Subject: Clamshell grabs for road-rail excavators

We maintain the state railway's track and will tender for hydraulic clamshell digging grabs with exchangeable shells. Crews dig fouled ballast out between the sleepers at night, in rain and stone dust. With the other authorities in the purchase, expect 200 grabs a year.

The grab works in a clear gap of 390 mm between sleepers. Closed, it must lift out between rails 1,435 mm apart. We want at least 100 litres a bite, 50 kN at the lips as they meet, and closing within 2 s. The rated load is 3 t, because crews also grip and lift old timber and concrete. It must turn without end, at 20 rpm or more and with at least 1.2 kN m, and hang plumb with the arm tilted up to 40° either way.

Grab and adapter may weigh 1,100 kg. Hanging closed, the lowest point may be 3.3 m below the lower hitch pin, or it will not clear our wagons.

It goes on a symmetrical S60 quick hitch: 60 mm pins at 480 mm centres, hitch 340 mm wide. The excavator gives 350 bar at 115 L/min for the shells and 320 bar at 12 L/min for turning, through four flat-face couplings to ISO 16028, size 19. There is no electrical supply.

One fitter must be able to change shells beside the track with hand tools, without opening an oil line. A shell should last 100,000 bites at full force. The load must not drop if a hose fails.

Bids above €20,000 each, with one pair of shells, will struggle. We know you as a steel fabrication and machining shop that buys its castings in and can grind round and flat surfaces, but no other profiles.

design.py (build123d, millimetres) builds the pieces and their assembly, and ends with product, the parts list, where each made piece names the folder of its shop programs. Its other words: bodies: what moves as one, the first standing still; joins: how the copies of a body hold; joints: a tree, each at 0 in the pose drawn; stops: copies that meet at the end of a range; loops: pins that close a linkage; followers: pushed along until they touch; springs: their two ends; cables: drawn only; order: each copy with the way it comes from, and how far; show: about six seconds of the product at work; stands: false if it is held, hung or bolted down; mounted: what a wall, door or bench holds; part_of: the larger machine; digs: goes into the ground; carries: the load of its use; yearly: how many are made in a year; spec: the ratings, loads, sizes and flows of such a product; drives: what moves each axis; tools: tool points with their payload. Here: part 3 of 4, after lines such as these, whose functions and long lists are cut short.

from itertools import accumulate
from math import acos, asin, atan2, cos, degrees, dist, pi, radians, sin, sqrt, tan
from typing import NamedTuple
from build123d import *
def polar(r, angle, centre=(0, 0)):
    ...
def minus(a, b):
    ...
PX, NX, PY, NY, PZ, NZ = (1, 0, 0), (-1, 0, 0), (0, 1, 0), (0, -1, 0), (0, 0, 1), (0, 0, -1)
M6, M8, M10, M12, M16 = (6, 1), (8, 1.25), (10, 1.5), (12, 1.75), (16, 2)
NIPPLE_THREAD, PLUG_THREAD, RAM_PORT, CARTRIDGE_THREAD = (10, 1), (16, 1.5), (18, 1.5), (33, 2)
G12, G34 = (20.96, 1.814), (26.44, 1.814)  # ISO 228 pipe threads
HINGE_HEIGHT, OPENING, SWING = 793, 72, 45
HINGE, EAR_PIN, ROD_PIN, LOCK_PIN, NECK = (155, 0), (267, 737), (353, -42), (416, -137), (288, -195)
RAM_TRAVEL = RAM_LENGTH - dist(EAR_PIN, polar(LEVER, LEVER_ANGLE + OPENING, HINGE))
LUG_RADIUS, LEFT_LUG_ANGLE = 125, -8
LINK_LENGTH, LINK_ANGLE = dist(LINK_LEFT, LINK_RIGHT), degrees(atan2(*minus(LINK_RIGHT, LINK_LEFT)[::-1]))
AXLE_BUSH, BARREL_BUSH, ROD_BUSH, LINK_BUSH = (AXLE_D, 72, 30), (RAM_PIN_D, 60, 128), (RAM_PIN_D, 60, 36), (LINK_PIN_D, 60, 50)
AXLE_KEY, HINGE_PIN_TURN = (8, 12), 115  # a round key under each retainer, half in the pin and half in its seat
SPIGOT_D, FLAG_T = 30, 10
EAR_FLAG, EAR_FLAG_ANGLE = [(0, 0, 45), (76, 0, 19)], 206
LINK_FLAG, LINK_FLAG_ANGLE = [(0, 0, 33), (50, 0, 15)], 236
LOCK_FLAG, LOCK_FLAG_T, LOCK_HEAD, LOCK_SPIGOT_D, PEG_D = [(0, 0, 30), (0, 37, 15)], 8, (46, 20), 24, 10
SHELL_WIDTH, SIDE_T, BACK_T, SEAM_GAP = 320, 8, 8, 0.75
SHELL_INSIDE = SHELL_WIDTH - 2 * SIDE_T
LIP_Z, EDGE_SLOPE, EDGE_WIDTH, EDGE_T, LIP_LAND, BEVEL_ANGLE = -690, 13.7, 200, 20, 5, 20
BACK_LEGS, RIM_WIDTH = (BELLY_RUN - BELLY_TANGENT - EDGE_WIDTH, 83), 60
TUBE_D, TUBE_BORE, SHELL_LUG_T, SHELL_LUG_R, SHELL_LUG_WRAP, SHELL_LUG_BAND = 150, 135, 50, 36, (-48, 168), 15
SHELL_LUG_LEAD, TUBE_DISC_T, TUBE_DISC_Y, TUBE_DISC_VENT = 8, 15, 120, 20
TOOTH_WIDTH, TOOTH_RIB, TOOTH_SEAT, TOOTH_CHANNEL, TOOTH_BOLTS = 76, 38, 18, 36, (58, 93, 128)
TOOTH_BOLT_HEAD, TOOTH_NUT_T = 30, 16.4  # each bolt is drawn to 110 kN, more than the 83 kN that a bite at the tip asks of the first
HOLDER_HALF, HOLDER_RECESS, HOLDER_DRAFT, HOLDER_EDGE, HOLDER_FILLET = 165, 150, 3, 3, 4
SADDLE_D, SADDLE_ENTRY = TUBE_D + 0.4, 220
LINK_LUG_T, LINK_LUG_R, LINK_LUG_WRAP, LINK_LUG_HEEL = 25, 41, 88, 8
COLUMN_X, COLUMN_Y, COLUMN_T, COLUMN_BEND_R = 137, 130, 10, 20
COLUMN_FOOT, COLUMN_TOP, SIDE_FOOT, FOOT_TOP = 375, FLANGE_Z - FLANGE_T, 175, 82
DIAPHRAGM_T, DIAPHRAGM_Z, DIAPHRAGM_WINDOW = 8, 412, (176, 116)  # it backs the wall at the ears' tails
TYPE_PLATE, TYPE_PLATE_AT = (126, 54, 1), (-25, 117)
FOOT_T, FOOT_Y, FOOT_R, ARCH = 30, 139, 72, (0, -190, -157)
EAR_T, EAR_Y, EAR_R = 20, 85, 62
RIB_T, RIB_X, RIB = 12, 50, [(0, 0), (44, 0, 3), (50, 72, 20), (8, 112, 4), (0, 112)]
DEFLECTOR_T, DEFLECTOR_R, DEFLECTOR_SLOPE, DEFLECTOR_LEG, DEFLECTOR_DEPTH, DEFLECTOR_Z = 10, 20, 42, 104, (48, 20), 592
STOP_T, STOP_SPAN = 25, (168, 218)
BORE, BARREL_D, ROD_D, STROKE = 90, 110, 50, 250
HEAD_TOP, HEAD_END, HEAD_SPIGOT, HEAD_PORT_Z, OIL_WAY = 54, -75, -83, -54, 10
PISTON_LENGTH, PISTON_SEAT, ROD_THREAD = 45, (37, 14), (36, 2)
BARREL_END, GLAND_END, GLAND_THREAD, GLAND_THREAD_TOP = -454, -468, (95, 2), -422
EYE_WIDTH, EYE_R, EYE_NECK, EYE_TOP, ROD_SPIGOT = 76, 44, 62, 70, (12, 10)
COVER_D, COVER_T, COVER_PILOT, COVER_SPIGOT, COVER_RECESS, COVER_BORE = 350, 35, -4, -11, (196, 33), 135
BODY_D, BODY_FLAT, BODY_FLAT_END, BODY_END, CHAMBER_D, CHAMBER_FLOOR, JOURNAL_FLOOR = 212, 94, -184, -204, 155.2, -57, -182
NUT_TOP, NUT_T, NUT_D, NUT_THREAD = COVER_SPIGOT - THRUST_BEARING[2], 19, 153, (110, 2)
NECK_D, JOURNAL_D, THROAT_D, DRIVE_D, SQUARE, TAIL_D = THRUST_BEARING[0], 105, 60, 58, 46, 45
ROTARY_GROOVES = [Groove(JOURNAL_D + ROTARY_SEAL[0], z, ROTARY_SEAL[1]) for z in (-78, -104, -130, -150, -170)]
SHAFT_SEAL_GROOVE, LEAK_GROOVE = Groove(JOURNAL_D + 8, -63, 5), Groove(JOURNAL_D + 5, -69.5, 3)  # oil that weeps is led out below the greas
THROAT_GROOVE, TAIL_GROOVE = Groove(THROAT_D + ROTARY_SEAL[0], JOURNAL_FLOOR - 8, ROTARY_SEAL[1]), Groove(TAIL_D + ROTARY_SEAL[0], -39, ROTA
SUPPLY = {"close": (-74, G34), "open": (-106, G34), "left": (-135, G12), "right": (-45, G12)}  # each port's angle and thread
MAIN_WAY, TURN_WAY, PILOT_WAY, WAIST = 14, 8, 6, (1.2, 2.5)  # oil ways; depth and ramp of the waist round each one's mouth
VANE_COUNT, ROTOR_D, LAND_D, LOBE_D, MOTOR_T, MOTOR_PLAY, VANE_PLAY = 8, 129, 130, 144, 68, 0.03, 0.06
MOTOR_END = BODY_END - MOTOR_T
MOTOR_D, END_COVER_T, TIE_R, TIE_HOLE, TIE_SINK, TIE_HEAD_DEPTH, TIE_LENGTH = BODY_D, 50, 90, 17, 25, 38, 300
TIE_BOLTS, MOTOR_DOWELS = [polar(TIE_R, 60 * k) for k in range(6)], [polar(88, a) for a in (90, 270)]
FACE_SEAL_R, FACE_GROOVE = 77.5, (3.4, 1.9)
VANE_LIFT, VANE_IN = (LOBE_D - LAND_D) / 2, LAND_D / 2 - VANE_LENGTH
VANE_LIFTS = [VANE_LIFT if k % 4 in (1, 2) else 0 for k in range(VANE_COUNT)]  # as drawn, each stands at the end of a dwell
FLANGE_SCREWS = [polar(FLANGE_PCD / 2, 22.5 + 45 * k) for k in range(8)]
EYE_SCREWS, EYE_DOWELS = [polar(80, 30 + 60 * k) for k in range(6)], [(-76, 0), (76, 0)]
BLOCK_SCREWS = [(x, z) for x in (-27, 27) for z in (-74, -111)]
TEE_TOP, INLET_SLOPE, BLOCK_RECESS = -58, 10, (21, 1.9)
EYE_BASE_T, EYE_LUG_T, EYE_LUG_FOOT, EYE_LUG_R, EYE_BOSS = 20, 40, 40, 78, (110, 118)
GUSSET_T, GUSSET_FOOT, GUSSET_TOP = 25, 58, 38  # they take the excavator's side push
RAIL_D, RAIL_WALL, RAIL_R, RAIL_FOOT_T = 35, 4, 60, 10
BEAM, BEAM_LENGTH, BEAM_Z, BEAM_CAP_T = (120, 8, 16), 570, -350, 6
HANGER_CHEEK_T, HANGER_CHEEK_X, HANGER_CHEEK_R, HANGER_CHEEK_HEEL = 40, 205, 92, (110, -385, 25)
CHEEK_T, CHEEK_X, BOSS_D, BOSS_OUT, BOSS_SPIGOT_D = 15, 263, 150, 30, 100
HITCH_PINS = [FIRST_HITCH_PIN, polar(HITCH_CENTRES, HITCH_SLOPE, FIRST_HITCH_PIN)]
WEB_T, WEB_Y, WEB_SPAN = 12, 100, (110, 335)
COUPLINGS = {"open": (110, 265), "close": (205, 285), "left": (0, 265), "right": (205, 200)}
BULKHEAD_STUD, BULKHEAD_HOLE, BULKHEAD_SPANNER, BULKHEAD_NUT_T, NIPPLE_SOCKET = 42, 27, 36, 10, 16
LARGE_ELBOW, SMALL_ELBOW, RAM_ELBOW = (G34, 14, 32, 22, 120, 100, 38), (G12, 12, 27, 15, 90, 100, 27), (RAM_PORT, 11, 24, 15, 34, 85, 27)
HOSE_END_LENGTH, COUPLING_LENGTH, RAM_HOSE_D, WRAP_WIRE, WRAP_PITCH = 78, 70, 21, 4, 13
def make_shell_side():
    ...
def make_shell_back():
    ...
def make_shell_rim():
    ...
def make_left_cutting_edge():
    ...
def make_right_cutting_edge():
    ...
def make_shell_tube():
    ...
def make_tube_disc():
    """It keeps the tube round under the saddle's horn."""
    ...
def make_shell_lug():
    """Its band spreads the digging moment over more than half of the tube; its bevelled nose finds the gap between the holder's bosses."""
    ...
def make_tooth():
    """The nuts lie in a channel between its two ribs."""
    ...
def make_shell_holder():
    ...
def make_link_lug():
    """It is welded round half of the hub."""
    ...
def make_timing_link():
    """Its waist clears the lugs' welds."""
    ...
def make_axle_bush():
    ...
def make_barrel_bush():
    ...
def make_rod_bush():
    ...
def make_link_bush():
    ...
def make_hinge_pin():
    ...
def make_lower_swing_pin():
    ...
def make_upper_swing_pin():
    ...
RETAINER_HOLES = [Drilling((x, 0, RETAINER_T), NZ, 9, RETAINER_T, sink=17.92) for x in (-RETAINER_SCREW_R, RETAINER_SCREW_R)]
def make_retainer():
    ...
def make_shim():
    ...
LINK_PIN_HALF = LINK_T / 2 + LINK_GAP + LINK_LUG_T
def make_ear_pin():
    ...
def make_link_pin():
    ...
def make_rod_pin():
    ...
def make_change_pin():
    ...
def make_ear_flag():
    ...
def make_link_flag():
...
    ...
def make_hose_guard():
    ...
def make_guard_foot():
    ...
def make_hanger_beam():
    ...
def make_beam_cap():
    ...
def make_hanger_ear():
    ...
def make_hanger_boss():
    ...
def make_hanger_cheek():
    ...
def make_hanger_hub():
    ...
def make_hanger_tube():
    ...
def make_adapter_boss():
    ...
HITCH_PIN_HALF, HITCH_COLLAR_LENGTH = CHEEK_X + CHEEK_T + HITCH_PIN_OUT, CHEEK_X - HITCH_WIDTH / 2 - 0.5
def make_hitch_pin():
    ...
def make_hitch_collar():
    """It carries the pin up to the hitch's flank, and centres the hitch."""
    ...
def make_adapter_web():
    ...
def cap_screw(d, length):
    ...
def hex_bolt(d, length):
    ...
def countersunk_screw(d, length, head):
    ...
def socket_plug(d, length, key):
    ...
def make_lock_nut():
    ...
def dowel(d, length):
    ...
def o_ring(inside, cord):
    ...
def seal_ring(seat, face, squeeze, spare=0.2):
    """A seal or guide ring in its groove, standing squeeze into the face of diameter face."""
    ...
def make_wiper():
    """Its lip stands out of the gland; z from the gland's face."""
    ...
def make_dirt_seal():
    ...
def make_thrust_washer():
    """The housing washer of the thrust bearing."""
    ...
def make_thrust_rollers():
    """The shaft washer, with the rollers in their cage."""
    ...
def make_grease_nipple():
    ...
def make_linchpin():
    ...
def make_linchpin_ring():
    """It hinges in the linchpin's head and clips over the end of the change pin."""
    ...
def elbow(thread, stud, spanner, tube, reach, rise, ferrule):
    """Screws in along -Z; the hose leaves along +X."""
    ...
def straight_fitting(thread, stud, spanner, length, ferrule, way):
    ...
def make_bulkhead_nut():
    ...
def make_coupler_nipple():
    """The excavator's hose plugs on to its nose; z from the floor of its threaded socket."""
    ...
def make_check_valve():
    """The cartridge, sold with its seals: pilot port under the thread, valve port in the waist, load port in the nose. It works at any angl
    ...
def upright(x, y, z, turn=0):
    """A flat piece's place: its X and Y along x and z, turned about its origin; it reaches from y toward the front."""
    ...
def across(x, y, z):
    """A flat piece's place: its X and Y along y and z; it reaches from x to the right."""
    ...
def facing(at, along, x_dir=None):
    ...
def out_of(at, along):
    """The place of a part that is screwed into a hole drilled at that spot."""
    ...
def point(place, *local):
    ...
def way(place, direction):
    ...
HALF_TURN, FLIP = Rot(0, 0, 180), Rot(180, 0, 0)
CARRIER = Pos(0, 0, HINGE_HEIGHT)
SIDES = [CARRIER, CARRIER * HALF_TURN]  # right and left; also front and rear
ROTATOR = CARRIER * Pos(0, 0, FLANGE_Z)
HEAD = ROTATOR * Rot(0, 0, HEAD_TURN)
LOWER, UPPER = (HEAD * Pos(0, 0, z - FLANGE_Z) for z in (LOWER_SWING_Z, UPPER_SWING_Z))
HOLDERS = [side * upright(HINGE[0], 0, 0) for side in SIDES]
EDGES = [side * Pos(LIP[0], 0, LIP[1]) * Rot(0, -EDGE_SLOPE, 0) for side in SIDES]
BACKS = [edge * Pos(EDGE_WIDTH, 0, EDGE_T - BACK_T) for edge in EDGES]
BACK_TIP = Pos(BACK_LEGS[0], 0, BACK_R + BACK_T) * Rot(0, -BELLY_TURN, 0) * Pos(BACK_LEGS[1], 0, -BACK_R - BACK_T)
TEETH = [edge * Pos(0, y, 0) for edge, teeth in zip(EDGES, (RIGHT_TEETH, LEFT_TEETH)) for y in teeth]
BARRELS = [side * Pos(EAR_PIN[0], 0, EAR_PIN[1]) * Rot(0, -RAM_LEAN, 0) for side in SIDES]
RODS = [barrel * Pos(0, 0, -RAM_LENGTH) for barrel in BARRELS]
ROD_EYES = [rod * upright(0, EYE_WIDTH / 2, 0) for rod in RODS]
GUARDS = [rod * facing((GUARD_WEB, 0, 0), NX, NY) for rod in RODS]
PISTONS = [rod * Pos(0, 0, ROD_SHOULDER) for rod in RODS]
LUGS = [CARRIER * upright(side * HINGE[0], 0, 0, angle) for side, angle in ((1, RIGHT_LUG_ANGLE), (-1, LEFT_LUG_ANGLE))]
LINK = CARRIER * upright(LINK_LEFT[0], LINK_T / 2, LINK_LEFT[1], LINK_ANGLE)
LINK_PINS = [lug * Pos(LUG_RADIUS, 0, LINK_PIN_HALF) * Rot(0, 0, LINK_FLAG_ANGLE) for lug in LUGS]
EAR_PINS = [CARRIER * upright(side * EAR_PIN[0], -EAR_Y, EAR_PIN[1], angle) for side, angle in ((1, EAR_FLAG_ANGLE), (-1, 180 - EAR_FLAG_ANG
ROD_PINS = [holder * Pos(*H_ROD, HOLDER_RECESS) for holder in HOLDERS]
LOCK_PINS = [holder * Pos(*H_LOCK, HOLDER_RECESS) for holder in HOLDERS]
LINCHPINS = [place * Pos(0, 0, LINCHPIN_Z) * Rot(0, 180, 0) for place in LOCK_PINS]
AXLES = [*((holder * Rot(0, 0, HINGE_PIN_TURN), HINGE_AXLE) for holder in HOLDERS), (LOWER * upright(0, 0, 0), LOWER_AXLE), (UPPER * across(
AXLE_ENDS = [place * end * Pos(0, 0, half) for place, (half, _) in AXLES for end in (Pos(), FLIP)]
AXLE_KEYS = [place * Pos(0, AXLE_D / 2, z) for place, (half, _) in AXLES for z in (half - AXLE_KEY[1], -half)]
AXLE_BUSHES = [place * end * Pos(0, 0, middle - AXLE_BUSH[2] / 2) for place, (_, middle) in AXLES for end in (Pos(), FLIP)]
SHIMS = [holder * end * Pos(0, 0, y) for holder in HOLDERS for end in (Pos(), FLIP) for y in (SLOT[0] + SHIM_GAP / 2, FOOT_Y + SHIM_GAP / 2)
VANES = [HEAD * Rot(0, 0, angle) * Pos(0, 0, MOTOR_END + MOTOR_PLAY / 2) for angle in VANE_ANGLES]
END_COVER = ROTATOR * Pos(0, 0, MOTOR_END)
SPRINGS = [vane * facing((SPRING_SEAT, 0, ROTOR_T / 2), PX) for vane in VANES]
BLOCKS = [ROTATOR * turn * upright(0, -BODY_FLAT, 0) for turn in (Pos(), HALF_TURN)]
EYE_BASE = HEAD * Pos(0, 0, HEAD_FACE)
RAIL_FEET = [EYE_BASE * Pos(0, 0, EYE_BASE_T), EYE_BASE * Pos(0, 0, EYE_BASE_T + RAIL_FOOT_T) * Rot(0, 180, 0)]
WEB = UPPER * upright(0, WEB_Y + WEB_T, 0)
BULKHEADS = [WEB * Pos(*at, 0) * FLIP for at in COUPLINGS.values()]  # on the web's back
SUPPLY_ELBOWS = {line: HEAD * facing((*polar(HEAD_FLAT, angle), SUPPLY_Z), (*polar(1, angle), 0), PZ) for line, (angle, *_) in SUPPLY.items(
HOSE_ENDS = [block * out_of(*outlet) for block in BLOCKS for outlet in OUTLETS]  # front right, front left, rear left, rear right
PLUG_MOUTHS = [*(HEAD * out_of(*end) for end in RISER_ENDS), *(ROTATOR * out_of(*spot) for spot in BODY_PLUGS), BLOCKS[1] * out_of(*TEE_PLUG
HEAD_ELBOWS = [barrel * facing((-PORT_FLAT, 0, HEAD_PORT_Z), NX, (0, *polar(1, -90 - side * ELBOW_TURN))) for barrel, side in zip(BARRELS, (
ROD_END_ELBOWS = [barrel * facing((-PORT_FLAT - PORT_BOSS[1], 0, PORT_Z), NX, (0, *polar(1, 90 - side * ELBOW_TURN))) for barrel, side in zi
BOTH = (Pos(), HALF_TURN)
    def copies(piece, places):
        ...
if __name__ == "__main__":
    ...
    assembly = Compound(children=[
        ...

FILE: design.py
        *copies(make_adapter_boss(), [UPPER * turn * across(CHEEK_X + CHEEK_T, 0, 0) for turn in BOTH]),  # Adapter boss
        *copies(make_hitch_pin(), [UPPER * across(0, *at) for at in HITCH_PINS]),  # Hitch pin
        *copies(make_hitch_collar(), [UPPER * across(x, *at) for x in (CHEEK_X - HITCH_COLLAR_LENGTH, -CHEEK_X) for at in HITCH_PINS]),  # Hitch collar
        WEB * make_adapter_web(),  # Adapter web-1
        *copies(straight_fitting(G34, BULKHEAD_STUD, BULKHEAD_SPANNER, COUPLING_LENGTH, 38, MAIN_WAY), [WEB * Pos(*at, WEB_T) for at in COUPLINGS.values()]),  # Coupling
        *copies(make_bulkhead_nut(), BULKHEADS),  # Bulkhead nut
        *copies(make_coupler_nipple(), [place * Pos(0, 0, BULKHEAD_STUD - WEB_T) for place in BULKHEADS]),  # Coupler nipple
        AXLES[3][0] * make_upper_swing_pin(),  # Upper swing pin-1
        *copies(make_hanger_cheek(), [UPPER * across(x, 0, 0) for x in (HANGER_CHEEK_X, -HANGER_CHEEK_X - HANGER_CHEEK_T)]),  # Hanger cheek
        *copies(make_hanger_hub(), [UPPER * turn * across(0, 0, 0) for turn in BOTH]),  # Hanger hub
        UPPER * across(0, 0, 0) * make_hanger_tube(),  # Hanger tube-1
        UPPER * across(0, 0, BEAM_Z) * make_hanger_beam(),  # Hanger beam-1
        *copies(make_beam_cap(), [UPPER * turn * across(BEAM_LENGTH / 2, 0, BEAM_Z) for turn in BOTH]),  # Beam cap
        *copies(make_hanger_ear(), [LOWER * turn * upright(0, -BEAM[0] / 2, 0) for turn in BOTH]),  # Hanger ear
        *copies(make_hanger_boss(), [LOWER * turn * upright(0, -BEAM[0] / 2, 0) for turn in BOTH]),  # Hanger boss
        AXLES[2][0] * make_lower_swing_pin(),  # Lower swing pin-1
        EYE_BASE * make_eye_base(),  # Eye base-1
        LOWER * upright(0, EYE_LUG_T / 2, 0) * make_eye_lug(),  # Eye lug-1
        LOWER * upright(0, EYE_BOSS[1] / 2, 0) * make_eye_boss(),  # Eye boss-1
        *copies(make_eye_gusset(), [EYE_BASE * turn * across(-GUSSET_T / 2, 0, EYE_BASE_T) for turn in BOTH]),  # Eye gusset
        *copies(make_guard_foot(), RAIL_FEET),  # Guard foot
        RAIL_FEET[0] * Pos(0, 0, RAIL_FOOT_T + RAIL_D / 2) * make_hose_guard(),  # Hose guard-1
        *copies(cap_screw(16, 40), [EYE_BASE * Pos(x, y, EYE_BASE_T) for x, y in EYE_SCREWS if abs(x) < 1]),  # Eye screw
        *copies(cap_screw(16, 50), [EYE_BASE * Pos(x, y, EYE_BASE_T + RAIL_FOOT_T) for x, y in EYE_SCREWS if abs(x) > 1]),  # Guard foot screw
        *copies(dowel(16, 40), [EYE_BASE * Pos(x, y, -22) for x, y in EYE_DOWELS]),  # Eye dowel
        HEAD * make_rotator_shaft(),  # Rotator shaft-1
        *copies(elbow(*LARGE_ELBOW), [SUPPLY_ELBOWS["close"], SUPPLY_ELBOWS["open"]]),  # Large elbow
        *copies(elbow(*SMALL_ELBOW), [SUPPLY_ELBOWS["left"], SUPPLY_ELBOWS["right"]]),  # Small elbow
        *copies(socket_plug(PLUG_THREAD[0], 10, 8), [place * Pos(0, 0, -1) for place in PLUG_MOUTHS]),  # Plug
        ROTATOR * make_rotator_cover(),  # Rotator cover-1
        ROTATOR * make_neck_bush(),  # Neck bush-1
        ROTATOR * Pos(0, 0, SHAFT_SEAL_GROOVE.z) * seal_ring(SHAFT_SEAL_GROOVE, JOURNAL_D, 0.7),  # Shaft seal-1
        ROTATOR * Pos(0, 0, COVER_RING_GROOVE.z) * o_ring(151, 2.5),  # Cover ring-1
        ROTATOR * Pos(0, 0, COVER_RECESS[1]) * make_dirt_seal(),  # Dirt seal-1
        ROTATOR * Pos(0, 0, COVER_SPIGOT) * make_thrust_washer(),  # Thrust bearing washer-1
        HEAD * Pos(0, 0, COVER_SPIGOT) * make_thrust_rollers(),  # Thrust bearing rollers-1
        HEAD * Pos(0, 0, NUT_TOP) * make_shaft_nut(),  # Shaft nut-1
        HEAD * Pos(0, 0, NUT_TOP) * out_of(*NUT_SCREW_AT) * Pos(0, 0, 20 - (NUT_D - NUT_THREAD[0]) / 2) * socket_plug(8, 20, 4),  # Nut set screw-1
        *copies(seal_ring(ROTARY_GROOVES[0], JOURNAL_D, 0.8), [ROTATOR * Pos(0, 0, g.z) for g in ROTARY_GROOVES]),  # Rotary seal
        ROTATOR * Pos(0, 0, THROAT_GROOVE.z) * seal_ring(THROAT_GROOVE, THROAT_D, 0.8),  # Throat seal-1
        END_COVER * Pos(0, 0, TAIL_GROOVE.z) * seal_ring(TAIL_GROOVE, TAIL_D, 0.8),  # Tail seal-1
        ROTATOR * make_rotator_body(),  # Rotator body-1
        HEAD * Pos(0, 0, MOTOR_END + MOTOR_PLAY / 2) * make_rotor(),  # Rotor-1

        *copies(make_vane(), [vane * Pos(VANE_IN + lift, 0, 0) for vane, lift in zip(VANES, VANE_LIFTS)]),  # Vane
        *copies(make_vane_spring(), [place for place, lift in zip(SPRINGS, VANE_LIFTS) if lift]),  # Vane spring
        *copies(make_pressed_vane_spring(), [place for place, lift in zip(SPRINGS, VANE_LIFTS) if not lift]),  # Pressed vane spring
        END_COVER * make_cam_ring(),  # Cam ring-1
        *copies(o_ring(152.5, 2.5), [ROTATOR * Pos(0, 0, z) for z in (BODY_END - FACE_GROOVE[1] / 2, MOTOR_END + FACE_GROOVE[1] / 2)]),  # Motor ring
        *copies(dowel(*MOTOR_DOWEL), [END_COVER * Pos(x, y, (MOTOR_T - MOTOR_DOWEL[1]) / 2) for x, y in MOTOR_DOWELS]),  # Motor dowel
        END_COVER * make_end_cover(),  # End cover-1
        END_COVER * Pos(0, 0, TAIL_BUSH_TOP - TAIL_BUSH[2]) * make_tail_bush(),  # Tail bush-1
        *copies(cap_screw(16, TIE_LENGTH), [END_COVER * Pos(x, y, TIE_HEAD_DEPTH - END_COVER_T) * FLIP for x, y in TIE_BOLTS]),  # Tie bolt
        *copies(cap_screw(16, 40), [ROTATOR * Pos(x, y, COVER_SCREW_SEAT) for x, y in FLANGE_SCREWS]),  # Flange screw
        BLOCKS[0] * make_valve_block(),  # Valve block-1
        BLOCKS[1] * make_tee_block(),  # Tee block-1
        BLOCKS[0] * facing(CARTRIDGE_AT[0], PY, PX) * make_check_valve(),  # Check valve-1
        *copies(o_ring(16, 2.5), [place * Pos(*seat, BLOCK_RECESS[1] / 2) for place, seats in zip(BLOCKS, (VALVE_SEATS, TEE_SEATS)) for seat in seats]),  # Block ring
        *copies(cap_screw(10, 80), [place * Pos(x, z, BLOCK_SCREW_SEAT) for place in BLOCKS for x, z in BLOCK_SCREWS]),  # Block screw
        *copies(straight_fitting(RAM_PORT, 11, 24, HOSE_END_LENGTH, 27, OIL_WAY), HOSE_ENDS),  # Hose end
        ROTATOR * make_top_flange(),  # Top flange-1
        *copies(make_column_half(), [side * facing((0, -COLUMN_Y, COLUMN_FOOT), PY, NX) for side in SIDES]),  # Column half
        CARRIER * Pos(0, 0, DIAPHRAGM_Z) * make_diaphragm(),  # Diaphragm-1
        *copies(make_lobed_plate(), [side * upright(0, COLUMN_T - COLUMN_Y, 0) for side in SIDES]),  # Lobed plate
        *copies(make_column_side(), [side * across(COLUMN_X - COLUMN_T, 0, 0) for side in SIDES]),  # Column side
        *copies(make_foot_plate(), [side * upright(0, FOOT_T - FOOT_Y, 0) for side in SIDES]),  # Foot plate
        *copies(make_ear(), [side * upright(EAR_PIN[0], y, EAR_PIN[1]) for side in SIDES for y in (EAR_T - EAR_Y, EAR_Y)]),  # Ear
        *copies(make_rib(), [side * facing((x, -COLUMN_Y, COLUMN_TOP), PX, NY) for side in SIDES for x in (RIB_X, -RIB_X - RIB_T)]),  # Rib
        *copies(make_deflector(), [side * Pos(0, -COLUMN_Y, DEFLECTOR_Z) * Rot(0, -DEFLECTOR_SLOPE, 0) * FLIP * Pos(0, 0, -DEFLECTOR_R - DEFLECTOR_T) for side in SIDES]),  # Deflector
        *copies(make_stop(), [side * upright(0, y, 0) for side in SIDES for y in (COLUMN_T + STOP_T - COLUMN_Y, COLUMN_Y - COLUMN_T)]),  # Stop
        CARRIER * upright(TYPE_PLATE_AT[0], -COLUMN_Y, TYPE_PLATE_AT[1]) * make_type_plate(),  # Type plate-1
        *copies(make_axle_bush(), AXLE_BUSHES),  # Axle bush
        *copies(make_shim(), SHIMS),  # Shim
        *copies(make_hinge_pin(), [place for place, _ in AXLES[:2]]),  # Hinge pin
        *copies(dowel(*AXLE_KEY), AXLE_KEYS),  # Axle key
        *copies(make_retainer(), AXLE_ENDS),  # Retainer
        *copies(countersunk_screw(8, 20, 17.92), [*(end * Pos(hole.at) for end in AXLE_ENDS for hole in RETAINER_HOLES), *(guard * out_of(*hole[:2]) for guard in GUARDS for hole in GUARD_HOLES)]),  # Sunk screw
        *copies(make_grease_nipple(), [*AXLE_ENDS, *(place * Pos(0, 0, FLAG_T) for place in EAR_PINS + LINK_PINS), *(eye * out_of(*EYE_HOLES[1][:2]) for eye in ROD_EYES), ROTATOR * out_of(*BODY_NIPPLE[:2])]),  # Grease nipple
        *copies(make_shell_holder(), HOLDERS),  # Shell holder
        *copies(make_link_lug(), [lug * Pos(0, 0, z) for lug in LUGS for z in (LINK_PIN_HALF - LINK_LUG_T, -LINK_PIN_HALF)]),  # Link lug
        LINK * make_timing_link(),  # Timing link-1
        *copies(make_link_bush(), [LINK * Pos(x, 0, 0) for x in (LINK_LENGTH, 0)]),  # Link bush
        *copies(make_link_pin(), LINK_PINS),  # Link pin
        *copies(make_link_flag(), LINK_PINS),  # Link flag
        *copies(hex_bolt(10, 25), [place * Pos(LINK_FLAG[1][0], 0, FLAG_T) for place in LINK_PINS]),  # Link flag bolt
        *copies(make_barrel(), BARRELS),  # Barrel
        *copies(make_barrel_head(), BARRELS),  # Barrel head
        *copies(make_port_boss(), [barrel * out_of(*BARREL_HOLES[0][:2]) for barrel in BARRELS]),  # Port boss
        *copies(elbow(*RAM_ELBOW), HEAD_ELBOWS + ROD_END_ELBOWS),  # Ram elbow
        *copies(make_barrel_bush(), [barrel * upright(0, BARREL_BUSH[2] / 2, 0) for barrel in BARRELS]),  # Barrel bush
        *copies(make_gland(), BARRELS),  # Gland
        *copies(o_ring(84, 3.5), [barrel * Pos(0, 0, GLAND_RING_GROOVE.z + BACKUP_T / 2) for barrel in BARRELS]),  # Gland ring
        *copies(make_backup_ring(), [barrel * Pos(0, 0, GLAND_RING_GROOVE.z - GLAND_RING_GROOVE.width / 2) for barrel in BARRELS]),  # Backup ring
        *copies(socket_plug(6, 6, 3), [barrel * out_of(*GLAND_LOCK[:2]) * Pos(0, 0, 6 - (BARREL_D - GLAND_THREAD[0]) / 2) for barrel in BARRELS]),  # Gland set screw
        *copies(seal_ring(ROD_BAND_GROOVE, ROD_D, 0), [barrel * Pos(0, 0, ROD_BAND_GROOVE.z) for barrel in BARRELS]),  # Rod guide band
        *copies(seal_ring(ROD_SEAL_GROOVES[0], ROD_D, 0.7, 0.5), [barrel * Pos(0, 0, g.z) for barrel in BARRELS for g in ROD_SEAL_GROOVES]),  # Rod seal
        *copies(make_wiper(), [barrel * Pos(0, 0, GLAND_END) for barrel in BARRELS]),  # Wiper
        *copies(make_piston(), PISTONS),  # Piston
        *copies(seal_ring(PISTON_SEAL_GROOVE, BORE, 1.1, 0.4), [piston * Pos(0, 0, PISTON_SEAL_GROOVE.z) for piston in PISTONS]),  # Piston seal
        *copies(seal_ring(PISTON_BAND_GROOVES[0], BORE - 0.06, 0), [piston * Pos(0, 0, g.z) for piston in PISTONS for g in PISTON_BAND_GROOVES]),  # Piston guide band
        *copies(socket_plug(8, 25, 4), [piston * out_of(*PISTON_LOCK[:2]) * Pos(0, 0, 25 + ROD_THREAD[0] / 2 - PISTON_LOCK.at[0]) for piston in PISTONS]),  # Piston set screw
        *copies(o_ring(36, 2.5), [piston * Pos(0, 0, PISTON_RING_GROOVE.z) for piston in PISTONS]),  # Piston ring
        *copies(make_piston_rod(), RODS),  # Piston rod
        *copies(make_rod_eye(), ROD_EYES),  # Rod eye
        *copies(make_rod_bush(), [eye * Pos(0, 0, z) for eye in ROD_EYES for z in (EYE_WIDTH - ROD_BUSH[2], 0)]),  # Rod bush
        *copies(make_rod_guard(), GUARDS),  # Rod guard
        *copies(make_ear_pin(), EAR_PINS),  # Ear pin
        *copies(make_ear_flag(), EAR_PINS),  # Ear flag
        *copies(hex_bolt(12, 25), [place * Pos(EAR_FLAG[1][0], 0, FLAG_T) for place in EAR_PINS]),  # Ear flag bolt
        *copies(make_rod_pin(), ROD_PINS),  # Rod pin
        *copies(make_rod_flag(), ROD_PINS),  # Rod flag
        *copies(make_rod_pin_washer(), [place * FLIP * Pos(0, 0, 2 * HOLDER_RECESS) for place in ROD_PINS]),  # Rod pin washer
        *copies(countersunk_screw(12, 30, 26.88), [place * FLIP * Pos(0, 0, 2 * HOLDER_RECESS + FLAG_T) for place in ROD_PINS]),  # Rod pin screw
        *copies(make_change_pin(), LOCK_PINS),  # Change pin
        *copies(make_change_pin_head(), LOCK_PINS),  # Change pin head
        *copies(dowel(PEG_D, 20), [place * Pos(*LOCK_FLAG[1][:2], LOCK_FLAG_T - 20) for place in LOCK_PINS]),  # Peg
        *copies(make_linchpin(), LINCHPINS),  # Linchpin
        *copies(make_linchpin_ring(), LINCHPINS),  # Linchpin ring
        *copies(make_shell_side(), [side * upright(0, y, 0) for side in SIDES for y in (-SHELL_INSIDE / 2, SHELL_WIDTH / 2)]),  # Shell side
        *copies(make_shell_back(), BACKS),  # Shell back
        *copies(make_shell_rim(), [back * BACK_TIP * Pos(-RIM_WIDTH, 0, -BACK_T) for back in BACKS]),  # Shell rim
        EDGES[0] * make_right_cutting_edge(),  # Right cutting edge-1
        EDGES[1] * make_left_cutting_edge(),  # Left cutting edge-1
        *copies(make_shell_tube(), [side * upright(NECK[0], SHELL_INSIDE / 2, NECK[1]) for side in SIDES]),  # Shell tube
        *copies(make_tube_disc(), [side * upright(NECK[0], y + TUBE_DISC_T / 2, NECK[1]) for side in SIDES for y in (-TUBE_DISC_Y, TUBE_DISC_Y)]),  # Tube disc
        *copies(make_shell_lug(), [side * upright(NECK[0], SHELL_LUG_T / 2, NECK[1], degrees(atan2(*minus(LOCK_PIN, NECK)[::-1]))) for side in SIDES]),  # Shell lug
        *copies(make_tooth(), TEETH),  # Tooth
        *copies(countersunk_screw(16, 60, TOOTH_BOLT_HEAD), [tooth * Pos(s, 0, EDGE_T) for tooth in TEETH for s in TOOTH_BOLTS]),  # Tooth bolt
        *copies(make_lock_nut(), [tooth * Pos(s, 0, -TOOTH_SEAT) * FLIP for tooth in TEETH for s in TOOTH_BOLTS]),  # Tooth nut
    ])


# ---- The product

YELLOW, BLACK, RED, ZINC, BARE = "#f4bb1f paint", "#1b1c1f paint", "#d8261f paint", "zinc steel", "steel"
S355, WEAR, CRMO, CASE, IRON, BRONZE = "structural steel S355", "wear steel 450 HB", "alloy steel 42CrMo4", "case-hardening steel 16MnCr5", "ductile iron", "phosphor bronze"


def made(material, finish, *names):
    return {name: {"folder": name.lower().replace(" ", "_"), "material": material, "finish": finish} for name in names}


def thread(size, start, end, male=True):
    return {"threads": [{"male": male, "d": size[0], "pitch": size[1], "from": [0, 0, start], "to": [0, 0, end]}]}


def bought(name, material="steel", finish=ZINC, **more):
    return {"bought": name, "material": material, "finish": finish, **more}


def seal(name, material="TPU", finish="blue plastic"):
    return bought(name, material, finish)


PIECES = {
    **made(S355, BLACK, "Adapter cheek", "Adapter boss", "Hitch collar", "Adapter web", "Hanger cheek", "Hanger hub", "Hanger tube", "Hanger beam", "Beam cap", "Hanger ear", "Hanger boss",
           "Eye base", "Eye lug", "Eye boss", "Eye gusset", "Guard foot", "Rotator cover", "Valve block", "Tee block", "Barrel", "Barrel head", "Port boss", "Rod eye", "Ear flag", "Link flag", "Rod flag"),
    **made("mild steel S235", BLACK, "Hose guard"),
    **made(S355, YELLOW, "Top flange", "Column half", "Lobed plate", "Column side", "Foot plate", "Ear", "Rib", "Deflector", "Stop", "Rod guard", "Shell tube", "Tube disc", "Diaphragm"),
    **made(WEAR, YELLOW, "Shell side", "Shell back", "Shell rim", "Right cutting edge", "Left cutting edge"),
    **made(WEAR, YELLOW, "Shell lug", "Link lug", "Timing link"),  # high-strength plate, for their slim eyes
    **made("cast steel", YELLOW, "Shell holder"),  # G24Mn6, quenched and tempered by the foundry to 500 MPa
    **made(S355, RED, "Change pin head"),
    **made(S355, ZINC, "Retainer", "Rod pin washer", "Shim"),
    **made(CRMO, BARE, "Upper swing pin", "Lower swing pin", "Hinge pin", "Change pin", "Shaft nut", "Piston"),
    **made(WEAR, BARE, "Cam ring"),
    **made(CRMO, "blackened steel", "Ear pin", "Link pin", "Rod pin", "Hitch pin"),
    **made(CRMO, BLACK, "Rotator shaft"),
    **made(CRMO, "chrome", "Piston rod"),
    **made(CASE, BARE, "Axle bush", "Barrel bush", "Rod bush", "Link bush", "Rotor"),
    **made(IRON, BLACK, "Rotator body", "End cover", "Gland"),
    **made(BRONZE, "bronze", "Neck bush", "Tail bush"),
    **made("tool steel O1", BARE, "Vane"),
    **made("spring steel", BARE, "Vane spring", "Pressed vane spring"),
    **made("aluminium 5052-H32", "aluminium", "Type plate"),
    "Eye screw": {"bought": "ISO4762 M16x40"}, "Guard foot screw": {"bought": "ISO4762 M16x50"}, "Flange screw": {"bought": "ISO4762 M16x40"}, "Tie bolt": {"bought": f"ISO4762 M16x{TIE_LENGTH}"},
    "Block screw": {"bought": "ISO4762 M10x80", "finish": "blackened steel"}, "Sunk screw": {"bought": "ISO10642 M8x20", "finish": "blackened steel"}, "Rod pin screw": {"bought": "ISO10642 M12x30"},
    "Link flag bolt": {"bought": "ISO4017 M10x25"}, "Ear flag bolt": {"bought": "ISO4017 M12x25"}, "Nut set screw": {"bought": "ISO4026 M8x20"}, "Axle key": {"bought": "ISO2338 8x12"},
    "Eye dowel": {"bought": "ISO2338 16x40"}, "Motor dowel": {"bought": "ISO2338 10x90"}, "Peg": {"bought": "ISO2338 10x20", "finish": RED},
    "Motor ring": {"bought": "ORING 152.5x2.5"}, "Cover ring": {"bought": "ORING 151x2.5"}, "Block ring": {"bought": "ORING 16x2.5"}, "Gland ring": {"bought": "ORING 84x3.5"}, "Piston ring": {"bought": "ORING 36x2.5"},
    "Gland set screw": {"bought": "ISO4026 M6x6"}, "Piston set screw": {"bought": "ISO4026 M8x25"},
    "Tooth": bought("forged bolt-on grab tooth, 500 HB", finish=YELLOW),
    "Tooth bolt": bought("countersunk socket screw DIN 7991 M16x60, 10.9", finish=YELLOW, **thread(M16, -22, -60)),
    "Tooth nut": bought("all-metal lock nut ISO 7042 M16, class 10", finish=YELLOW, **thread(M16, 0, TOOTH_NUT_T, male=False)),
    "Plug": bought("hexagon socket pipe plug DIN 906 M16x1.5", **thread(PLUG_THREAD, 0, -10)),
    "Grease nipple": bought("grease nipple DIN 71412 A M10x1", **thread(NIPPLE_THREAD, 0, -5.5)),
    "Linchpin": bought("linchpin clip DIN 11023, 8 mm"),
    "Linchpin ring": bought("linchpin clip DIN 11023, 8 mm", "spring steel", flexible=True),
    "Thrust bearing washer": bought("cylindrical roller thrust bearing 81124", finish=BARE, grams=350),
    "Thrust bearing rollers": bought("cylindrical roller thrust bearing 81124", finish=BARE, grams=800),
    "Check valve": bought("pilot-operated check valve cartridge M33x2, 350 bar, 200 L/min", **thread(CARTRIDGE_THREAD, 0, -16)),
    "Coupling": bought("bulkhead hose fitting G3/4, 350 bar", **thread(G34, 0, -BULKHEAD_STUD)),
    "Bulkhead nut": bought("bulkhead lock nut G3/4", **thread(G34, 0, BULKHEAD_NUT_T, male=False)),
    "Coupler nipple": bought("flat-face quick coupler nipple ISO 16028 size 19, G3/4, 350 bar", **thread(G34, -NIPPLE_SOCKET, 0, male=False)),
    "Large elbow": bought("90 degree swivel hose fitting G3/4, 350 bar", **thread(G34, 0, -LARGE_ELBOW[1])),
    "Small elbow": bought("90 degree swivel hose fitting G1/2 with restrictor, 350 bar", **thread(G12, 0, -SMALL_ELBOW[1])),
    "Ram elbow": bought("90 degree swivel hose fitting M18x1.5, 350 bar", **thread(RAM_PORT, 0, -RAM_ELBOW[1])),
    "Hose end": bought("straight swivel hose fitting M18x1.5, 350 bar", **thread(RAM_PORT, 0, -RAM_ELBOW[1])),
    "Shaft seal": seal("shaft seal 105x113x4.6, NBR", "rubber NBR", "black rubber"),
    "Dirt seal": seal("axial dirt seal 182x196, NBR", "rubber NBR", "black rubber"),
    "Rotary seal": seal("rotary seal 105x116x4.2, polyurethane"),
    "Throat seal": seal("rotary seal 60x71x4.2, polyurethane"),
    "Tail seal": seal("rotary seal 45x56x4.2, polyurethane"),
    "Rod seal": seal("rod seal 50x60x7, polyurethane"),
    "Wiper": seal("wiper ISO 6195 A 50x58x5/8, polyurethane"),
    "Piston seal": seal("piston seal 90x74.5x6.3, polyurethane"),
    "Backup ring": bought("split back-up ring 84.4x90x1.4, PTFE", "PTFE", "white plastic", flexible=True),
    "Rod guide band": bought("split guide band 50x53x20, filled PTFE", "PTFE", "brown plastic", flexible=True),
    "Piston guide band": bought("split guide band 90x87x10, filled PTFE", "PTFE", "brown plastic", flexible=True),
}

PIECES["Barrel"] |= thread(GLAND_THREAD, BARREL_END, GLAND_THREAD_TOP - 3, male=False)
PIECES["Gland"] |= thread(GLAND_THREAD, BARREL_END + 4, GLAND_THREAD_TOP)
PIECES["Piston rod"] |= thread(ROD_THREAD, ROD_THREAD_FOOT + ROD_RELIEF.width, ROD_END)
PIECES["Piston"] |= thread(ROD_THREAD, PISTON_SEAT[1] + 1, PISTON_LENGTH, male=False)
PIECES["Rotator shaft"] |= thread(NUT_THREAD, CHAMBER_FLOOR + 1, NUT_TOP - 4)
PIECES["Shaft nut"] |= thread(NUT_THREAD, -NUT_T, 0, male=False)


def each(name, *numbers):
    return [f"{name}-{n}" for n in numbers]


def span(name, first, last):
    return each(name, *range(first, last + 1))


def ones(k, *names):
    return [f"{name}-{k}" for name in names]


def pair(name, k):
    return each(name, 2 * k - 1, 2 * k)


def axle_set(k, name):
    """The k-th axle with its keys, its retainers, their screws and its nipples."""
    return [name, *pair("Axle key", k), *pair("Retainer", k), *span("Sunk screw", 4 * k - 3, 4 * k), *pair("Grease nipple", k)]


# Each vane's spring, by its length as drawn
SPRING_OF = [f"{'Vane' if lift else 'Pressed vane'} spring-{VANE_LIFTS[:k].count(lift)}" for k, lift in enumerate(VANE_LIFTS, 1)]
RIGHT, LEFT = 1, 2
HANDS = {RIGHT: "right", LEFT: "left"}
EDGE_OF, TEETH_OF = {RIGHT: "Right cutting edge-1", LEFT: "Left cutting edge-1"}, {RIGHT: (1,), LEFT: (2, 3)}

BODIES = {
    "adapter": [*span("Adapter cheek", 1, 2), *span("Adapter boss", 1, 2), *span("Hitch pin", 1, 2), "Adapter web-1",
                *(copy for name in ("Hitch collar", "Coupling", "Bulkhead nut", "Coupler nipple") for copy in span(name, 1, 4)), *axle_set(4, "Upper swing pin-1")],
    "hanger": [*(copy for name in ("Hanger cheek", "Hanger hub", "Beam cap", "Hanger ear", "Hanger boss") for copy in pair(name, 1)), "Hanger tube-1", "Hanger beam-1", *pair("Axle bush", 4), *axle_set(3, "Lower swing pin-1")],
    "head": [*ones(1, "Eye base", "Eye lug", "Eye boss", "Hose guard", "Rotator shaft", "Thrust bearing rollers", "Shaft nut", "Nut set screw", "Rotor"), *pair("Axle bush", 3),
             *(copy for name in ("Eye gusset", "Guard foot", "Eye screw", "Eye dowel", "Large elbow", "Small elbow") for copy in pair(name, 1)),
             *span("Guard foot screw", 1, 4), *span("Plug", 1, 8), *SPRING_OF],
    **{f"vane {k}": [f"Vane-{k}"] for k in range(1, VANE_COUNT + 1)},
    "carrier": [*ones(1, "Rotator cover", "Neck bush", "Shaft seal", "Dirt seal", "Thrust bearing washer", "Rotator body", "Cam ring", "End cover", "Tail bush", "Valve block", "Tee block", "Check valve", "Top flange", "Type plate"),
                *ones(1, "Cover ring", "Throat seal", "Tail seal", "Diaphragm"), *span("Rotary seal", 1, 5),
                *(copy for name in ("Motor ring", "Motor dowel", "Column half", "Lobed plate", "Column side", "Foot plate", "Deflector", "Ear pin", "Ear flag", "Ear flag bolt") for copy in pair(name, 1)),
                *(copy for name in ("Hose end", "Ear", "Rib", "Stop", "Axle bush") for copy in span(name, 1, 4)),
                *span("Plug", 9, 13), *span("Tie bolt", 1, 6), *span("Flange screw", 1, 8), *span("Block ring", 1, 3), *span("Block screw", 1, 8), *each("Grease nipple", 9, 10, 15)],
    "link": ["Timing link-1", *pair("Link bush", 1)],
}
for k, hand in HANDS.items():
    BODIES[f"{hand} shell"] = [
        *ones(k, "Shell holder", "Link pin", "Link flag", "Link flag bolt", "Rod pin", "Rod flag", "Rod pin washer", "Rod pin screw", "Change pin", "Change pin head", "Peg", "Linchpin", "Linchpin ring", "Shell back", "Shell rim", "Shell tube", "Shell lug"),
        *axle_set(k, f"Hinge pin-{k}"), *span("Shim", 4 * k - 3, 4 * k), *pair("Link lug", k), f"Grease nipple-{10 + k}", *pair("Shell side", k), *pair("Tube disc", k), EDGE_OF[k],
        *(copy for n in TEETH_OF[k] for copy in (f"Tooth-{n}", *span("Tooth bolt", 3 * n - 2, 3 * n), *span("Tooth nut", 3 * n - 2, 3 * n)))]
    BODIES[f"{hand} barrel"] = [*ones(k, "Barrel", "Barrel head", "Port boss", "Barrel bush", "Gland", "Gland ring", "Backup ring", "Gland set screw", "Rod guide band", "Wiper"), *pair("Rod seal", k), *each("Ram elbow", k, k + 2)]
    BODIES[f"{hand} rod"] = [*ones(k, "Piston", "Piston seal", "Piston ring", "Piston set screw", "Piston rod", "Rod eye", "Rod guard"), *pair("Piston guide band", k), *pair("Rod bush", k), *span("Sunk screw", 13 + 4 * k, 16 + 4 * k), f"Grease nipple-{12 + k}"]


def joined(how, first, *others):
    return [[first, other, how] for other in others]


# All welds are MAG. Butt welds fill their bevels through the wall and are dressed flush; fillets have 6 mm of throat on the frames, 8 on the eye, 10 on the shell's lug
# and 12 on the link's lugs; the flags have plug welds. The toes at the ears' tails, the flange's wings, the lobed plates' lower corners and the shells' necks are ground smooth.
# Load-bearing screws are of class 10.9. All screws and plugs are set with thread locker, which is not listed as a join
JOINS = [
    *joined("weld", "Eye lug-1", "Eye base-1", "Eye boss-1"), *joined("press", "Eye boss-1", *pair("Axle bush", 3)), *joined("weld", "Hose guard-1", *pair("Guard foot", 1)),
    *joined("press", "Rotator cover-1", "Neck bush-1"), *joined("press", "End cover-1", "Tail bush-1"), *joined("press", "Timing link-1", *pair("Link bush", 1)),
    *joined("press", "Rotator shaft-1", *pair("Eye dowel", 1)), *joined("press", "Rotator body-1", *pair("Motor dowel", 1)),
    *joined("weld", "Diaphragm-1", *pair("Column half", 1)), *joined("weld", "Column half-1", "Column half-2"), *joined("glue", "Lobed plate-1", "Type plate-1"),
    *joined("weld", "Top flange-1", *pair("Column half", 1), *span("Ear", 1, 4), *span("Rib", 1, 4)),
    *joined("weld", "Column half-1", *each("Ear", 1, 4)), *joined("weld", "Column half-2", *each("Ear", 2, 3)),
    *joined("weld", "Lobed plate-1", *each("Stop", 1, 4)), *joined("weld", "Lobed plate-2", *each("Stop", 2, 3)),
]
for k in HANDS:
    JOINS += [
        *joined("weld", f"Adapter cheek-{k}", f"Adapter boss-{k}", "Adapter web-1", *pair("Hitch pin", 1), *pair("Hitch collar", k)),
        *joined("weld", f"Eye gusset-{k}", "Eye base-1", "Eye lug-1"),
        *joined("weld", "Hanger beam-1", *ones(k, "Hanger cheek", "Hanger ear", "Beam cap")), *joined("weld", *ones(k, "Hanger ear", "Hanger boss")),
        *joined("weld", f"Hanger hub-{k}", f"Hanger cheek-{k}", "Hanger tube-1"), *joined("press", f"Hanger hub-{k}", f"Axle bush-{6 + k}"),
        *joined("weld", f"Column half-{k}", f"Deflector-{k}", f"Lobed plate-{k}", *pair("Rib", k), *pair("Column side", 1)),
        *joined("weld", f"Lobed plate-{k}", f"Foot plate-{k}", *pair("Column side", 1)), *joined("weld", f"Column side-{k}", *pair("Stop", k)),
        *joined("press", f"Foot plate-{k}", *each("Axle bush", k, 5 - k)), *joined("weld", f"Shell holder-{k}", *pair("Link lug", k)),
        *joined("weld", f"Barrel-{k}", *ones(k, "Barrel head", "Port boss")), *joined("press", f"Barrel head-{k}", f"Barrel bush-{k}"),
        *joined("weld", f"Rod eye-{k}", f"Piston rod-{k}"), *joined("press", f"Rod eye-{k}", *pair("Rod bush", k)),
        *(join for name in ("Ear", "Link", "Rod") for join in joined("weld", f"{name} pin-{k}", f"{name} flag-{k}")),
        *joined("weld", f"Change pin head-{k}", f"Change pin-{k}", f"Peg-{k}"), *joined("clamp", f"Linchpin ring-{k}", f"Change pin-{k}"),
        *(join for side in pair("Shell side", k) for join in joined("weld", side, EDGE_OF[k], *ones(k, "Shell back", "Shell rim", "Shell tube"))),
        *joined("weld", f"Shell back-{k}", EDGE_OF[k], f"Shell rim-{k}"), *joined("weld", f"Shell tube-{k}", f"Shell lug-{k}", *pair("Tube disc", k)),
    ]


def joint(name, kind, on, moves, place, axis, *travel, **more):
    return {"name": name, "type": kind, "on": on, "moves": moves, "at": point(place, 0, 0, 0), "axis": way(place, axis), **({"range": list(travel)} if travel else {}), **more}


JOINTS = [
    # Both swings hang plumb under their load; their range is that of their use, and they have no stop
    joint("upper swing", "hinge", "adapter", "hanger", UPPER, PX, -SWING, SWING, holds_by="load"),
    joint("lower swing", "hinge", "hanger", "head", LOWER, PY, -SWING, SWING, holds_by="load"),
    joint("rotator", "hinge", "head", "carrier", ROTATOR, PZ),
    *(joint(f"vane {k}", "slide", "head", f"vane {k}", place * Pos(VANE_IN + lift, 0, ROTOR_T / 2), PX, -lift, VANE_LIFT - lift) for k, (place, lift) in enumerate(zip(VANES, VANE_LIFTS), 1)),
    *(joint(f"{hand} shell", "hinge", "carrier", f"{hand} shell", HOLDERS[k - 1], PZ, 0, OPENING) for k, hand in HANDS.items()),
    joint("timing link", "hinge", "right shell", "link", LUGS[0] * Pos(LUG_RADIUS, 0, 0), PZ),
    *(joint(f"{hand} ram pivot", "hinge", "carrier", f"{hand} barrel", BARRELS[k - 1], PY) for k, hand in HANDS.items()),
    *(joint(f"{hand} ram", "slide", f"{hand} barrel", f"{hand} rod", PISTONS[k - 1], PZ, 0, round(RAM_TRAVEL, 1)) for k, hand in HANDS.items()),
]
LOOPS = [{"between": ["link", "left shell"], "at": point(LUGS[1], LUG_RADIUS, 0, 0), "axis": list(PY)},
         *({"between": [f"{hand} rod", f"{hand} shell"], "at": point(RODS[k - 1], 0, 0, 0), "axis": list(PY)} for k, hand in HANDS.items())]


def put(copies, direction=None, travel=None, place=CARRIER):
    step = {"put": [copies] if isinstance(copies, str) else copies}
    return step | {"from": way(place, direction), "travel": travel} if direction else step


def group(name, *steps):
    return {"group": name, "steps": list(steps)}


def from_both_ends(copies, place, travel):
    """The first half of the copies comes from the place's +Z, the second from its -Z."""
    half = len(copies) // 2
    return [put(copies[:half], PZ, travel, place), put(copies[half:], NZ, travel, place)]

def fit_axle(k, name):
    place, (half, _) = AXLES[k - 1]
    return [put(name, PZ, 2 * half + 40, place), *from_both_ends(pair("Axle key", k), place, 30), *from_both_ends(pair("Retainer", k), place, 20),
            *from_both_ends(span("Sunk screw", 4 * k - 3, 4 * k), place, 30), *from_both_ends(pair("Grease nipple", k), place, 25)]


def slip_in_shims(k):
    """In under the arch, then up into the holder's slots."""
    return [{"put": pair("Shim", 2 * k + n), "path": [way(SIDES[k - 1], (-HINGE[0], 0, -100)), way(SIDES[k - 1], (0, y, 0))]} for n, y in ((-1, -120), (0, 120))]


def shell_steps(k):
    edge, side = EDGES[k - 1], SIDES[k - 1]
    teeth = [step for n in TEETH_OF[k] for step in (put(f"Tooth-{n}", NZ, 30, edge), put(span("Tooth bolt", 3 * n - 2, 3 * n), PZ, 70, edge), put(span("Tooth nut", 3 * n - 2, 3 * n), NZ, 30, edge))]
    return [
        group(f"tube {k}", put(f"Shell tube-{k}"), put(f"Shell lug-{k}", NY, 200, side), *from_both_ends(pair("Tube disc", k), HOLDERS[k - 1], 50)),
        group(f"shell {k}", put(f"Shell side-{2 * k}"), put(EDGE_OF[k], NZ, 40, edge), put(f"Shell back-{k}", NY, 320, side), put(f"Shell rim-{k}", NY, 320, side),
              put(f"@tube {k}", NY, 320, side), put(f"Shell side-{2 * k - 1}", NY, 40, side), *teeth),
        *(group(f"{name.lower()} pin {k}", put(f"{name} pin-{k}"), put(f"{name} flag-{k}", PZ, 20, place[k - 1])) for name, place in (("Link", LINK_PINS), ("Ear", EAR_PINS), ("Rod", ROD_PINS))),
        group(f"change pin {k}", put(f"Change pin-{k}"), put(f"Change pin head-{k}", NY, 30, side), put(f"Peg-{k}", NY, 30, side)),
        group(f"holder {k}", put(f"Shell holder-{k}"), put(pair("Link lug", k), PX, 100, LUGS[k - 1]), put(f"@shell {k}", (*polar(1, SADDLE_ENTRY), 0), 260, HOLDERS[k - 1]),
              put(f"@change pin {k}", NY, 360, side), put(ones(k, "Linchpin", "Linchpin ring"), PZ, 70, side)),
    ]


def ram_steps(k):
    barrel = BARRELS[k - 1]
    return [
        group(f"barrel {k}", put(f"Barrel-{k}"), put(f"Barrel head-{k}", PZ, 20, barrel), put(f"Port boss-{k}", NX, 20, barrel), put(f"Barrel bush-{k}", NY, 130, barrel)),
        group(f"gland {k}", put(f"Gland-{k}"), put(f"Gland ring-{k}", PZ, 30, barrel), put(ones(k, "Backup ring", "Rod guide band")) | {"in_place": "opened"},
              put(pair("Rod seal", k), NZ, 60, barrel), put(f"Wiper-{k}", NZ, 20, barrel)),
        group(f"piston {k}", put(f"Piston-{k}"), put(f"Piston seal-{k}", PZ, 30, barrel), put(f"Piston ring-{k}", NZ, 15, barrel)),
        group(f"rod {k}", put(f"Rod eye-{k}"), put(f"Piston rod-{k}", PZ, 20, barrel), *from_both_ends(pair("Rod bush", k), ROD_EYES[k - 1], 40), put(f"Grease nipple-{12 + k}", NX, 20, barrel),
              put(f"@gland {k}", PZ, 170, barrel), put(f"@piston {k}", PZ, 50, barrel), put(f"Piston set screw-{k}", PX, 35, barrel),
              put(pair("Piston guide band", k)) | {"in_place": "opened"}),
        group(f"ram {k}", put(f"@barrel {k}"), put(f"@rod {k}", NZ, 170, barrel), put(f"Gland set screw-{k}", NX, 15, barrel), put(f"Rod guard-{k}", PX, 130, barrel),
              put(pair("Sunk screw", 7 + 2 * k), NX, 25, GUARDS[k - 1]), put(pair("Sunk screw", 8 + 2 * k), PX, 25, GUARDS[k - 1]), put(each("Ram elbow", k, k + 2), NX, 20, barrel)),
    ]


def block_steps(k, name, rings, stopper):
    block = BLOCKS[k - 1]
    return group(name, put(f"{name.capitalize()}-1"), put(stopper, PY, 95, block), put(rings, NZ, 10, block),
                 *(put(f"Hose end-{n}", PZ, 20, HOSE_ENDS[n - 1]) for n in (2 * k - 1, 2 * k)))


ORDER = [
    group("carrier", put("Column half-1"), put("Diaphragm-1", PY, 130), put("Column half-2", PY, 130), put(pair("Column side", 1), NZ, 30), put("Lobed plate-1", NY, 30), put("Lobed plate-2", PY, 30),
          put(pair("Foot plate", 1), NZ, 30), put("Top flange-1", PZ, 30),
          *(step for k, side in enumerate(SIDES, 1) for step in (put(pair("Ear", k), PX, 90, side), put(pair("Stop", k), PX, 60, side), put(pair("Rib", k), NY, 60, side), put(f"Deflector-{k}", NY, 30, side))),
          put("Type plate-1", NY, 10), put(each("Axle bush", 1, 4), NY, 40), put(each("Axle bush", 2, 3), PY, 40)),
    group("cam", put("Cam ring-1"), put("Motor ring-1", PZ, 10), put("Motor ring-2", NZ, 10)),
    group("end cover", put("End cover-1"), put("Tail bush-1", PZ, 40), put("Tail seal-1", NZ, 20)),
    group("body", put("Rotator body-1"), *(put(f"Plug-{n}", PZ, 20, PLUG_MOUTHS[n - 1]) for n in range(9, 13)), put(pair("Motor dowel", 1), NZ, 20), put("Grease nipple-15", PY, 20),
          put("Throat seal-1", NZ, 25), *(put(f"Rotary seal-{n}", PZ, 180) for n in range(5, 0, -1)), put("Shaft seal-1", PZ, 70)),
    group("rotator", put("Rotator cover-1"), put("Neck bush-1", PZ, 50), put("Cover ring-1", NZ, 10), put("Dirt seal-1", PZ, 10), put("Rotator shaft-1", PZ, 370), put(span("Plug", 1, 4), PZ, 20), put(span("Plug", 5, 8), NZ, 20),
          put(ones(1, "Thrust bearing washer", "Thrust bearing rollers"), NZ, 320), put("Shaft nut-1", NZ, 290), put("Nut set screw-1", PX, 30, HEAD),
          put("@body", NZ, 330), put("Rotor-1", NZ, 125), *(put(copy, PX, 35, place) for k, place in enumerate(VANES, 1) for copy in (SPRING_OF[k - 1], f"Vane-{k}")),
          put("@cam", NZ, 130), put("@end cover", NZ, 60), put(span("Tie bolt", 1, 6), NZ, 345)),
    block_steps(1, "valve block", pair("Block ring", 1), "Check valve-1"), block_steps(2, "tee block", "Block ring-3", "Plug-13"),
    *shell_steps(RIGHT), *shell_steps(LEFT),
    group("link", put("Timing link-1"), put(pair("Link bush", 1), NY, 60)),
    group("shells", put("@holder 2"), put("@link", PX, 120, LINK), put("@holder 1", PX, 350),
          put("@link pin 1", NY, 200), put("@link pin 2", NY, 200), put(pair("Link flag bolt", 1), NY, 40), put(each("Grease nipple", 11, 12), NY, 20)),
    *ram_steps(RIGHT), *ram_steps(LEFT),
    group("eye", put("Eye base-1"), put("Eye lug-1", PZ, 20), put("Eye boss-1", NY, 100, HEAD),
          put("Eye gusset-1", PY, 50, HEAD), put("Eye gusset-2", NY, 50, HEAD), *from_both_ends(pair("Axle bush", 3), AXLES[2][0], 40)),
    group("hose guard", put("Hose guard-1"), put(pair("Guard foot", 1), NZ, 20)),
    group("hanger top", put("Hanger tube-1"), *from_both_ends(pair("Hanger hub", 1), AXLES[3][0], 20), *from_both_ends(pair("Hanger cheek", 1), AXLES[3][0], 70)),
    group("hanger", put("Hanger beam-1"), *from_both_ends(pair("Beam cap", 1), AXLES[3][0], 20), *from_both_ends(pair("Hanger ear", 1), AXLES[2][0], 20), put("@hanger top", PZ, 140),
          *from_both_ends(pair("Hanger boss", 1), AXLES[2][0], 40), *from_both_ends(pair("Axle bush", 4), AXLES[3][0], 40)),
    group("adapter", put("Adapter cheek-1"), put(pair("Hitch collar", 1), NX, 20, HEAD), put(pair("Hitch pin", 1), NX, 130, HEAD), put(pair("Hitch collar", 2), NX, 130, HEAD),
          put("Adapter web-1", NX, 20, HEAD), put("Adapter cheek-2", NX, 40, HEAD), *from_both_ends(pair("Adapter boss", 1), AXLES[3][0], 30),
          put(span("Coupling", 1, 4), NY, 50, HEAD), put(span("Bulkhead nut", 1, 4), PY, 40, HEAD), put(span("Coupler nipple", 1, 4), PY, 25, HEAD)),
    put("@carrier"), put("@rotator", PZ, 340), put(span("Flange screw", 1, 8), PZ, 50),
    put("@valve block", NY, 100), put(span("Block screw", 1, 4), NY, 100), put("@tee block", PY, 100), put(span("Block screw", 5, 8), PY, 100),
    put("@shells", NZ, 260),
    *(step for k, side in enumerate(SIDES, 1) for step in (*slip_in_shims(k), *fit_axle(k, f"Hinge pin-{k}"))),
    *(step for k, side in enumerate(SIDES, 1) for step in (put(f"@ram {k}", (1, 0, 1), 200, side), put(f"@ear pin {k}", NY, 200), put(f"Ear flag bolt-{k}", NY, 40), put(f"Grease nipple-{8 + k}", NY, 20),
                                                           put(f"@rod pin {k}", NY, 330, side), put(f"Rod pin washer-{k}", PY, 30, side), put(f"Rod pin screw-{k}", PY, 40, side))),
    put(pair("Eye dowel", 1), PZ, 30), put("@eye", PZ, 30), put(pair("Eye screw", 1), PZ, 50), put("@hose guard", NY, 230, HEAD), put(span("Guard foot screw", 1, 4), PZ, 60),
    *(put(copy, PZ, 20, SUPPLY_ELBOWS[line]) for copy, line in zip([*pair("Large elbow", 1), *pair("Small elbow", 1)], SUPPLY)),
    put("@hanger", PZ, 160), *fit_axle(3, "Lower swing pin-1"), put("@adapter", PZ, 200), *fit_axle(4, "Upper swing pin-1"),
]


def hose_mouth(body, place, fitting):
    """Where a hose leaves an elbow, and which way."""
    return [body, point(place, fitting[5], 0, fitting[4]), way(place, PX)]


def arriving(mouth):
    return [*mouth[:2], [-v for v in mouth[2]]]


def wrapped(through):
    """A hose, and the steel spiral that protects it."""
    first, last = through[0], through[-1]
    points = [Vector(stop[1]) for stop in through]
    run = [0, *accumulate((b - a).length for a, b in zip(points, points[1:]))]
    path = Edge.make_spline(points, [Vector(first[2]), Vector(last[2])], parameters=run, scale=False)

    def stop_at(part, out=Vector()):
        return [first[0] if part < 0.8 else last[0], point(Pos(path @ part + out), 0, 0, 0)]

    count, side, spiral = 6 * round(path.length / WRAP_PITCH), Vector(PY), []
    for n in range(count + 1):
        along = path % (n / count)
        side = (side - along * side.dot(along)).normalized()
        spiral.append(stop_at(n / count, side.rotate(Axis((0, 0, 0), along), 60 * n) * (RAM_HOSE_D + WRAP_WIRE) / 2))
    return [{"d": RAM_HOSE_D, "finish": ZINC, "through": [first, *(stop_at(n / 20) for n in range(1, 20)), last]}, {"d": WRAP_WIRE, "finish": ZINC, "through": spiral}]


# Supply, all from the excavator, whose spring-centred valves stop every drive:
#   close and open, 350 bar and 115 L/min: coupler nipples, large hoses, rotary joint, check valve and tee block, short hoses, both rams
#   turn left and right, 320 bar and 12 L/min, with the excavator's port relief valves: coupler nipples, small hoses, restrictors, rotary joint, vane motor
# There is nothing electric on the grab.
# The supply hoses bend on five times their size or more; the rams' short ones are compact hose, rated for a radius of 65 mm.
LOOPS_OF_HOSE = {"open": [(-210, -245, 515), (-420, -395, 835), (-430, -450, 990), (-365, -445, 1115), (-245, -380, 1185), (-40, -220, 1170), (80, -90, 1225)],
                 "close": [(120, -235, 485), (300, -380, 830), (360, -415, 1045), (355, -390, 1170), (315, -315, 1260), (265, -210, 1295), (215, -80, 1280)],
                 "left": [(-260, -150, 490), (-435, -200, 720), (-540, -250, 965), (-445, -280, 1130), (-250, -250, 1175), (-60, -160, 1195)],
                 "right": [(190, -165, 395), (445, -195, 580), (585, -215, 735), (605, -235, 925), (495, -235, 1080), (360, -190, 1160), (250, -95, 1180)]}
CABLES = [{"d": 34 if SUPPLY[line][1] == G34 else 24, "finish": "black rubber",
           "through": [hose_mouth("head", SUPPLY_ELBOWS[line], LARGE_ELBOW if SUPPLY[line][1] == G34 else SMALL_ELBOW),
                       *(["hanger" if p[2] < 800 else "adapter", point(HEAD, *p)] for p in loop),
                       ["adapter", point(WEB, *COUPLINGS[line], WEB_T + COUPLING_LENGTH), way(WEB, NZ)]]} for line, loop in LOOPS_OF_HOSE.items()]
CLOSING_HOSE = [(111, -172, 543), (135, -198, 496), (214, -188, 434), (253, -111, 434), (225, -44, 500)]
OPENING_HOSE = [(121, 146, 555), (167, 113, 519), (192, 61, 475)]
for k, hand in HANDS.items():
    sign = 1 if k == RIGHT else -1
    closing, opening = ([["carrier", point(end, 0, 0, HOSE_END_LENGTH), way(end, PZ)], *(["carrier", point(CARRIER, sign * x, y, z)] for x, y, z in path), arriving(hose_mouth(f"{hand} barrel", elbows[k - 1], RAM_ELBOW))]
                        for end, elbows, path in ((HOSE_ENDS[k - 1], HEAD_ELBOWS, CLOSING_HOSE), (HOSE_ENDS[4 - k], ROD_END_ELBOWS, OPENING_HOSE)))
    CABLES += [*wrapped(closing), {"d": RAM_HOSE_D, "finish": "black rubber", "through": opening}]

RATED_LOAD, RAM_FORCE = 3000, round(35 * pi * BORE**2 / 4)  # kg; N at 350 bar
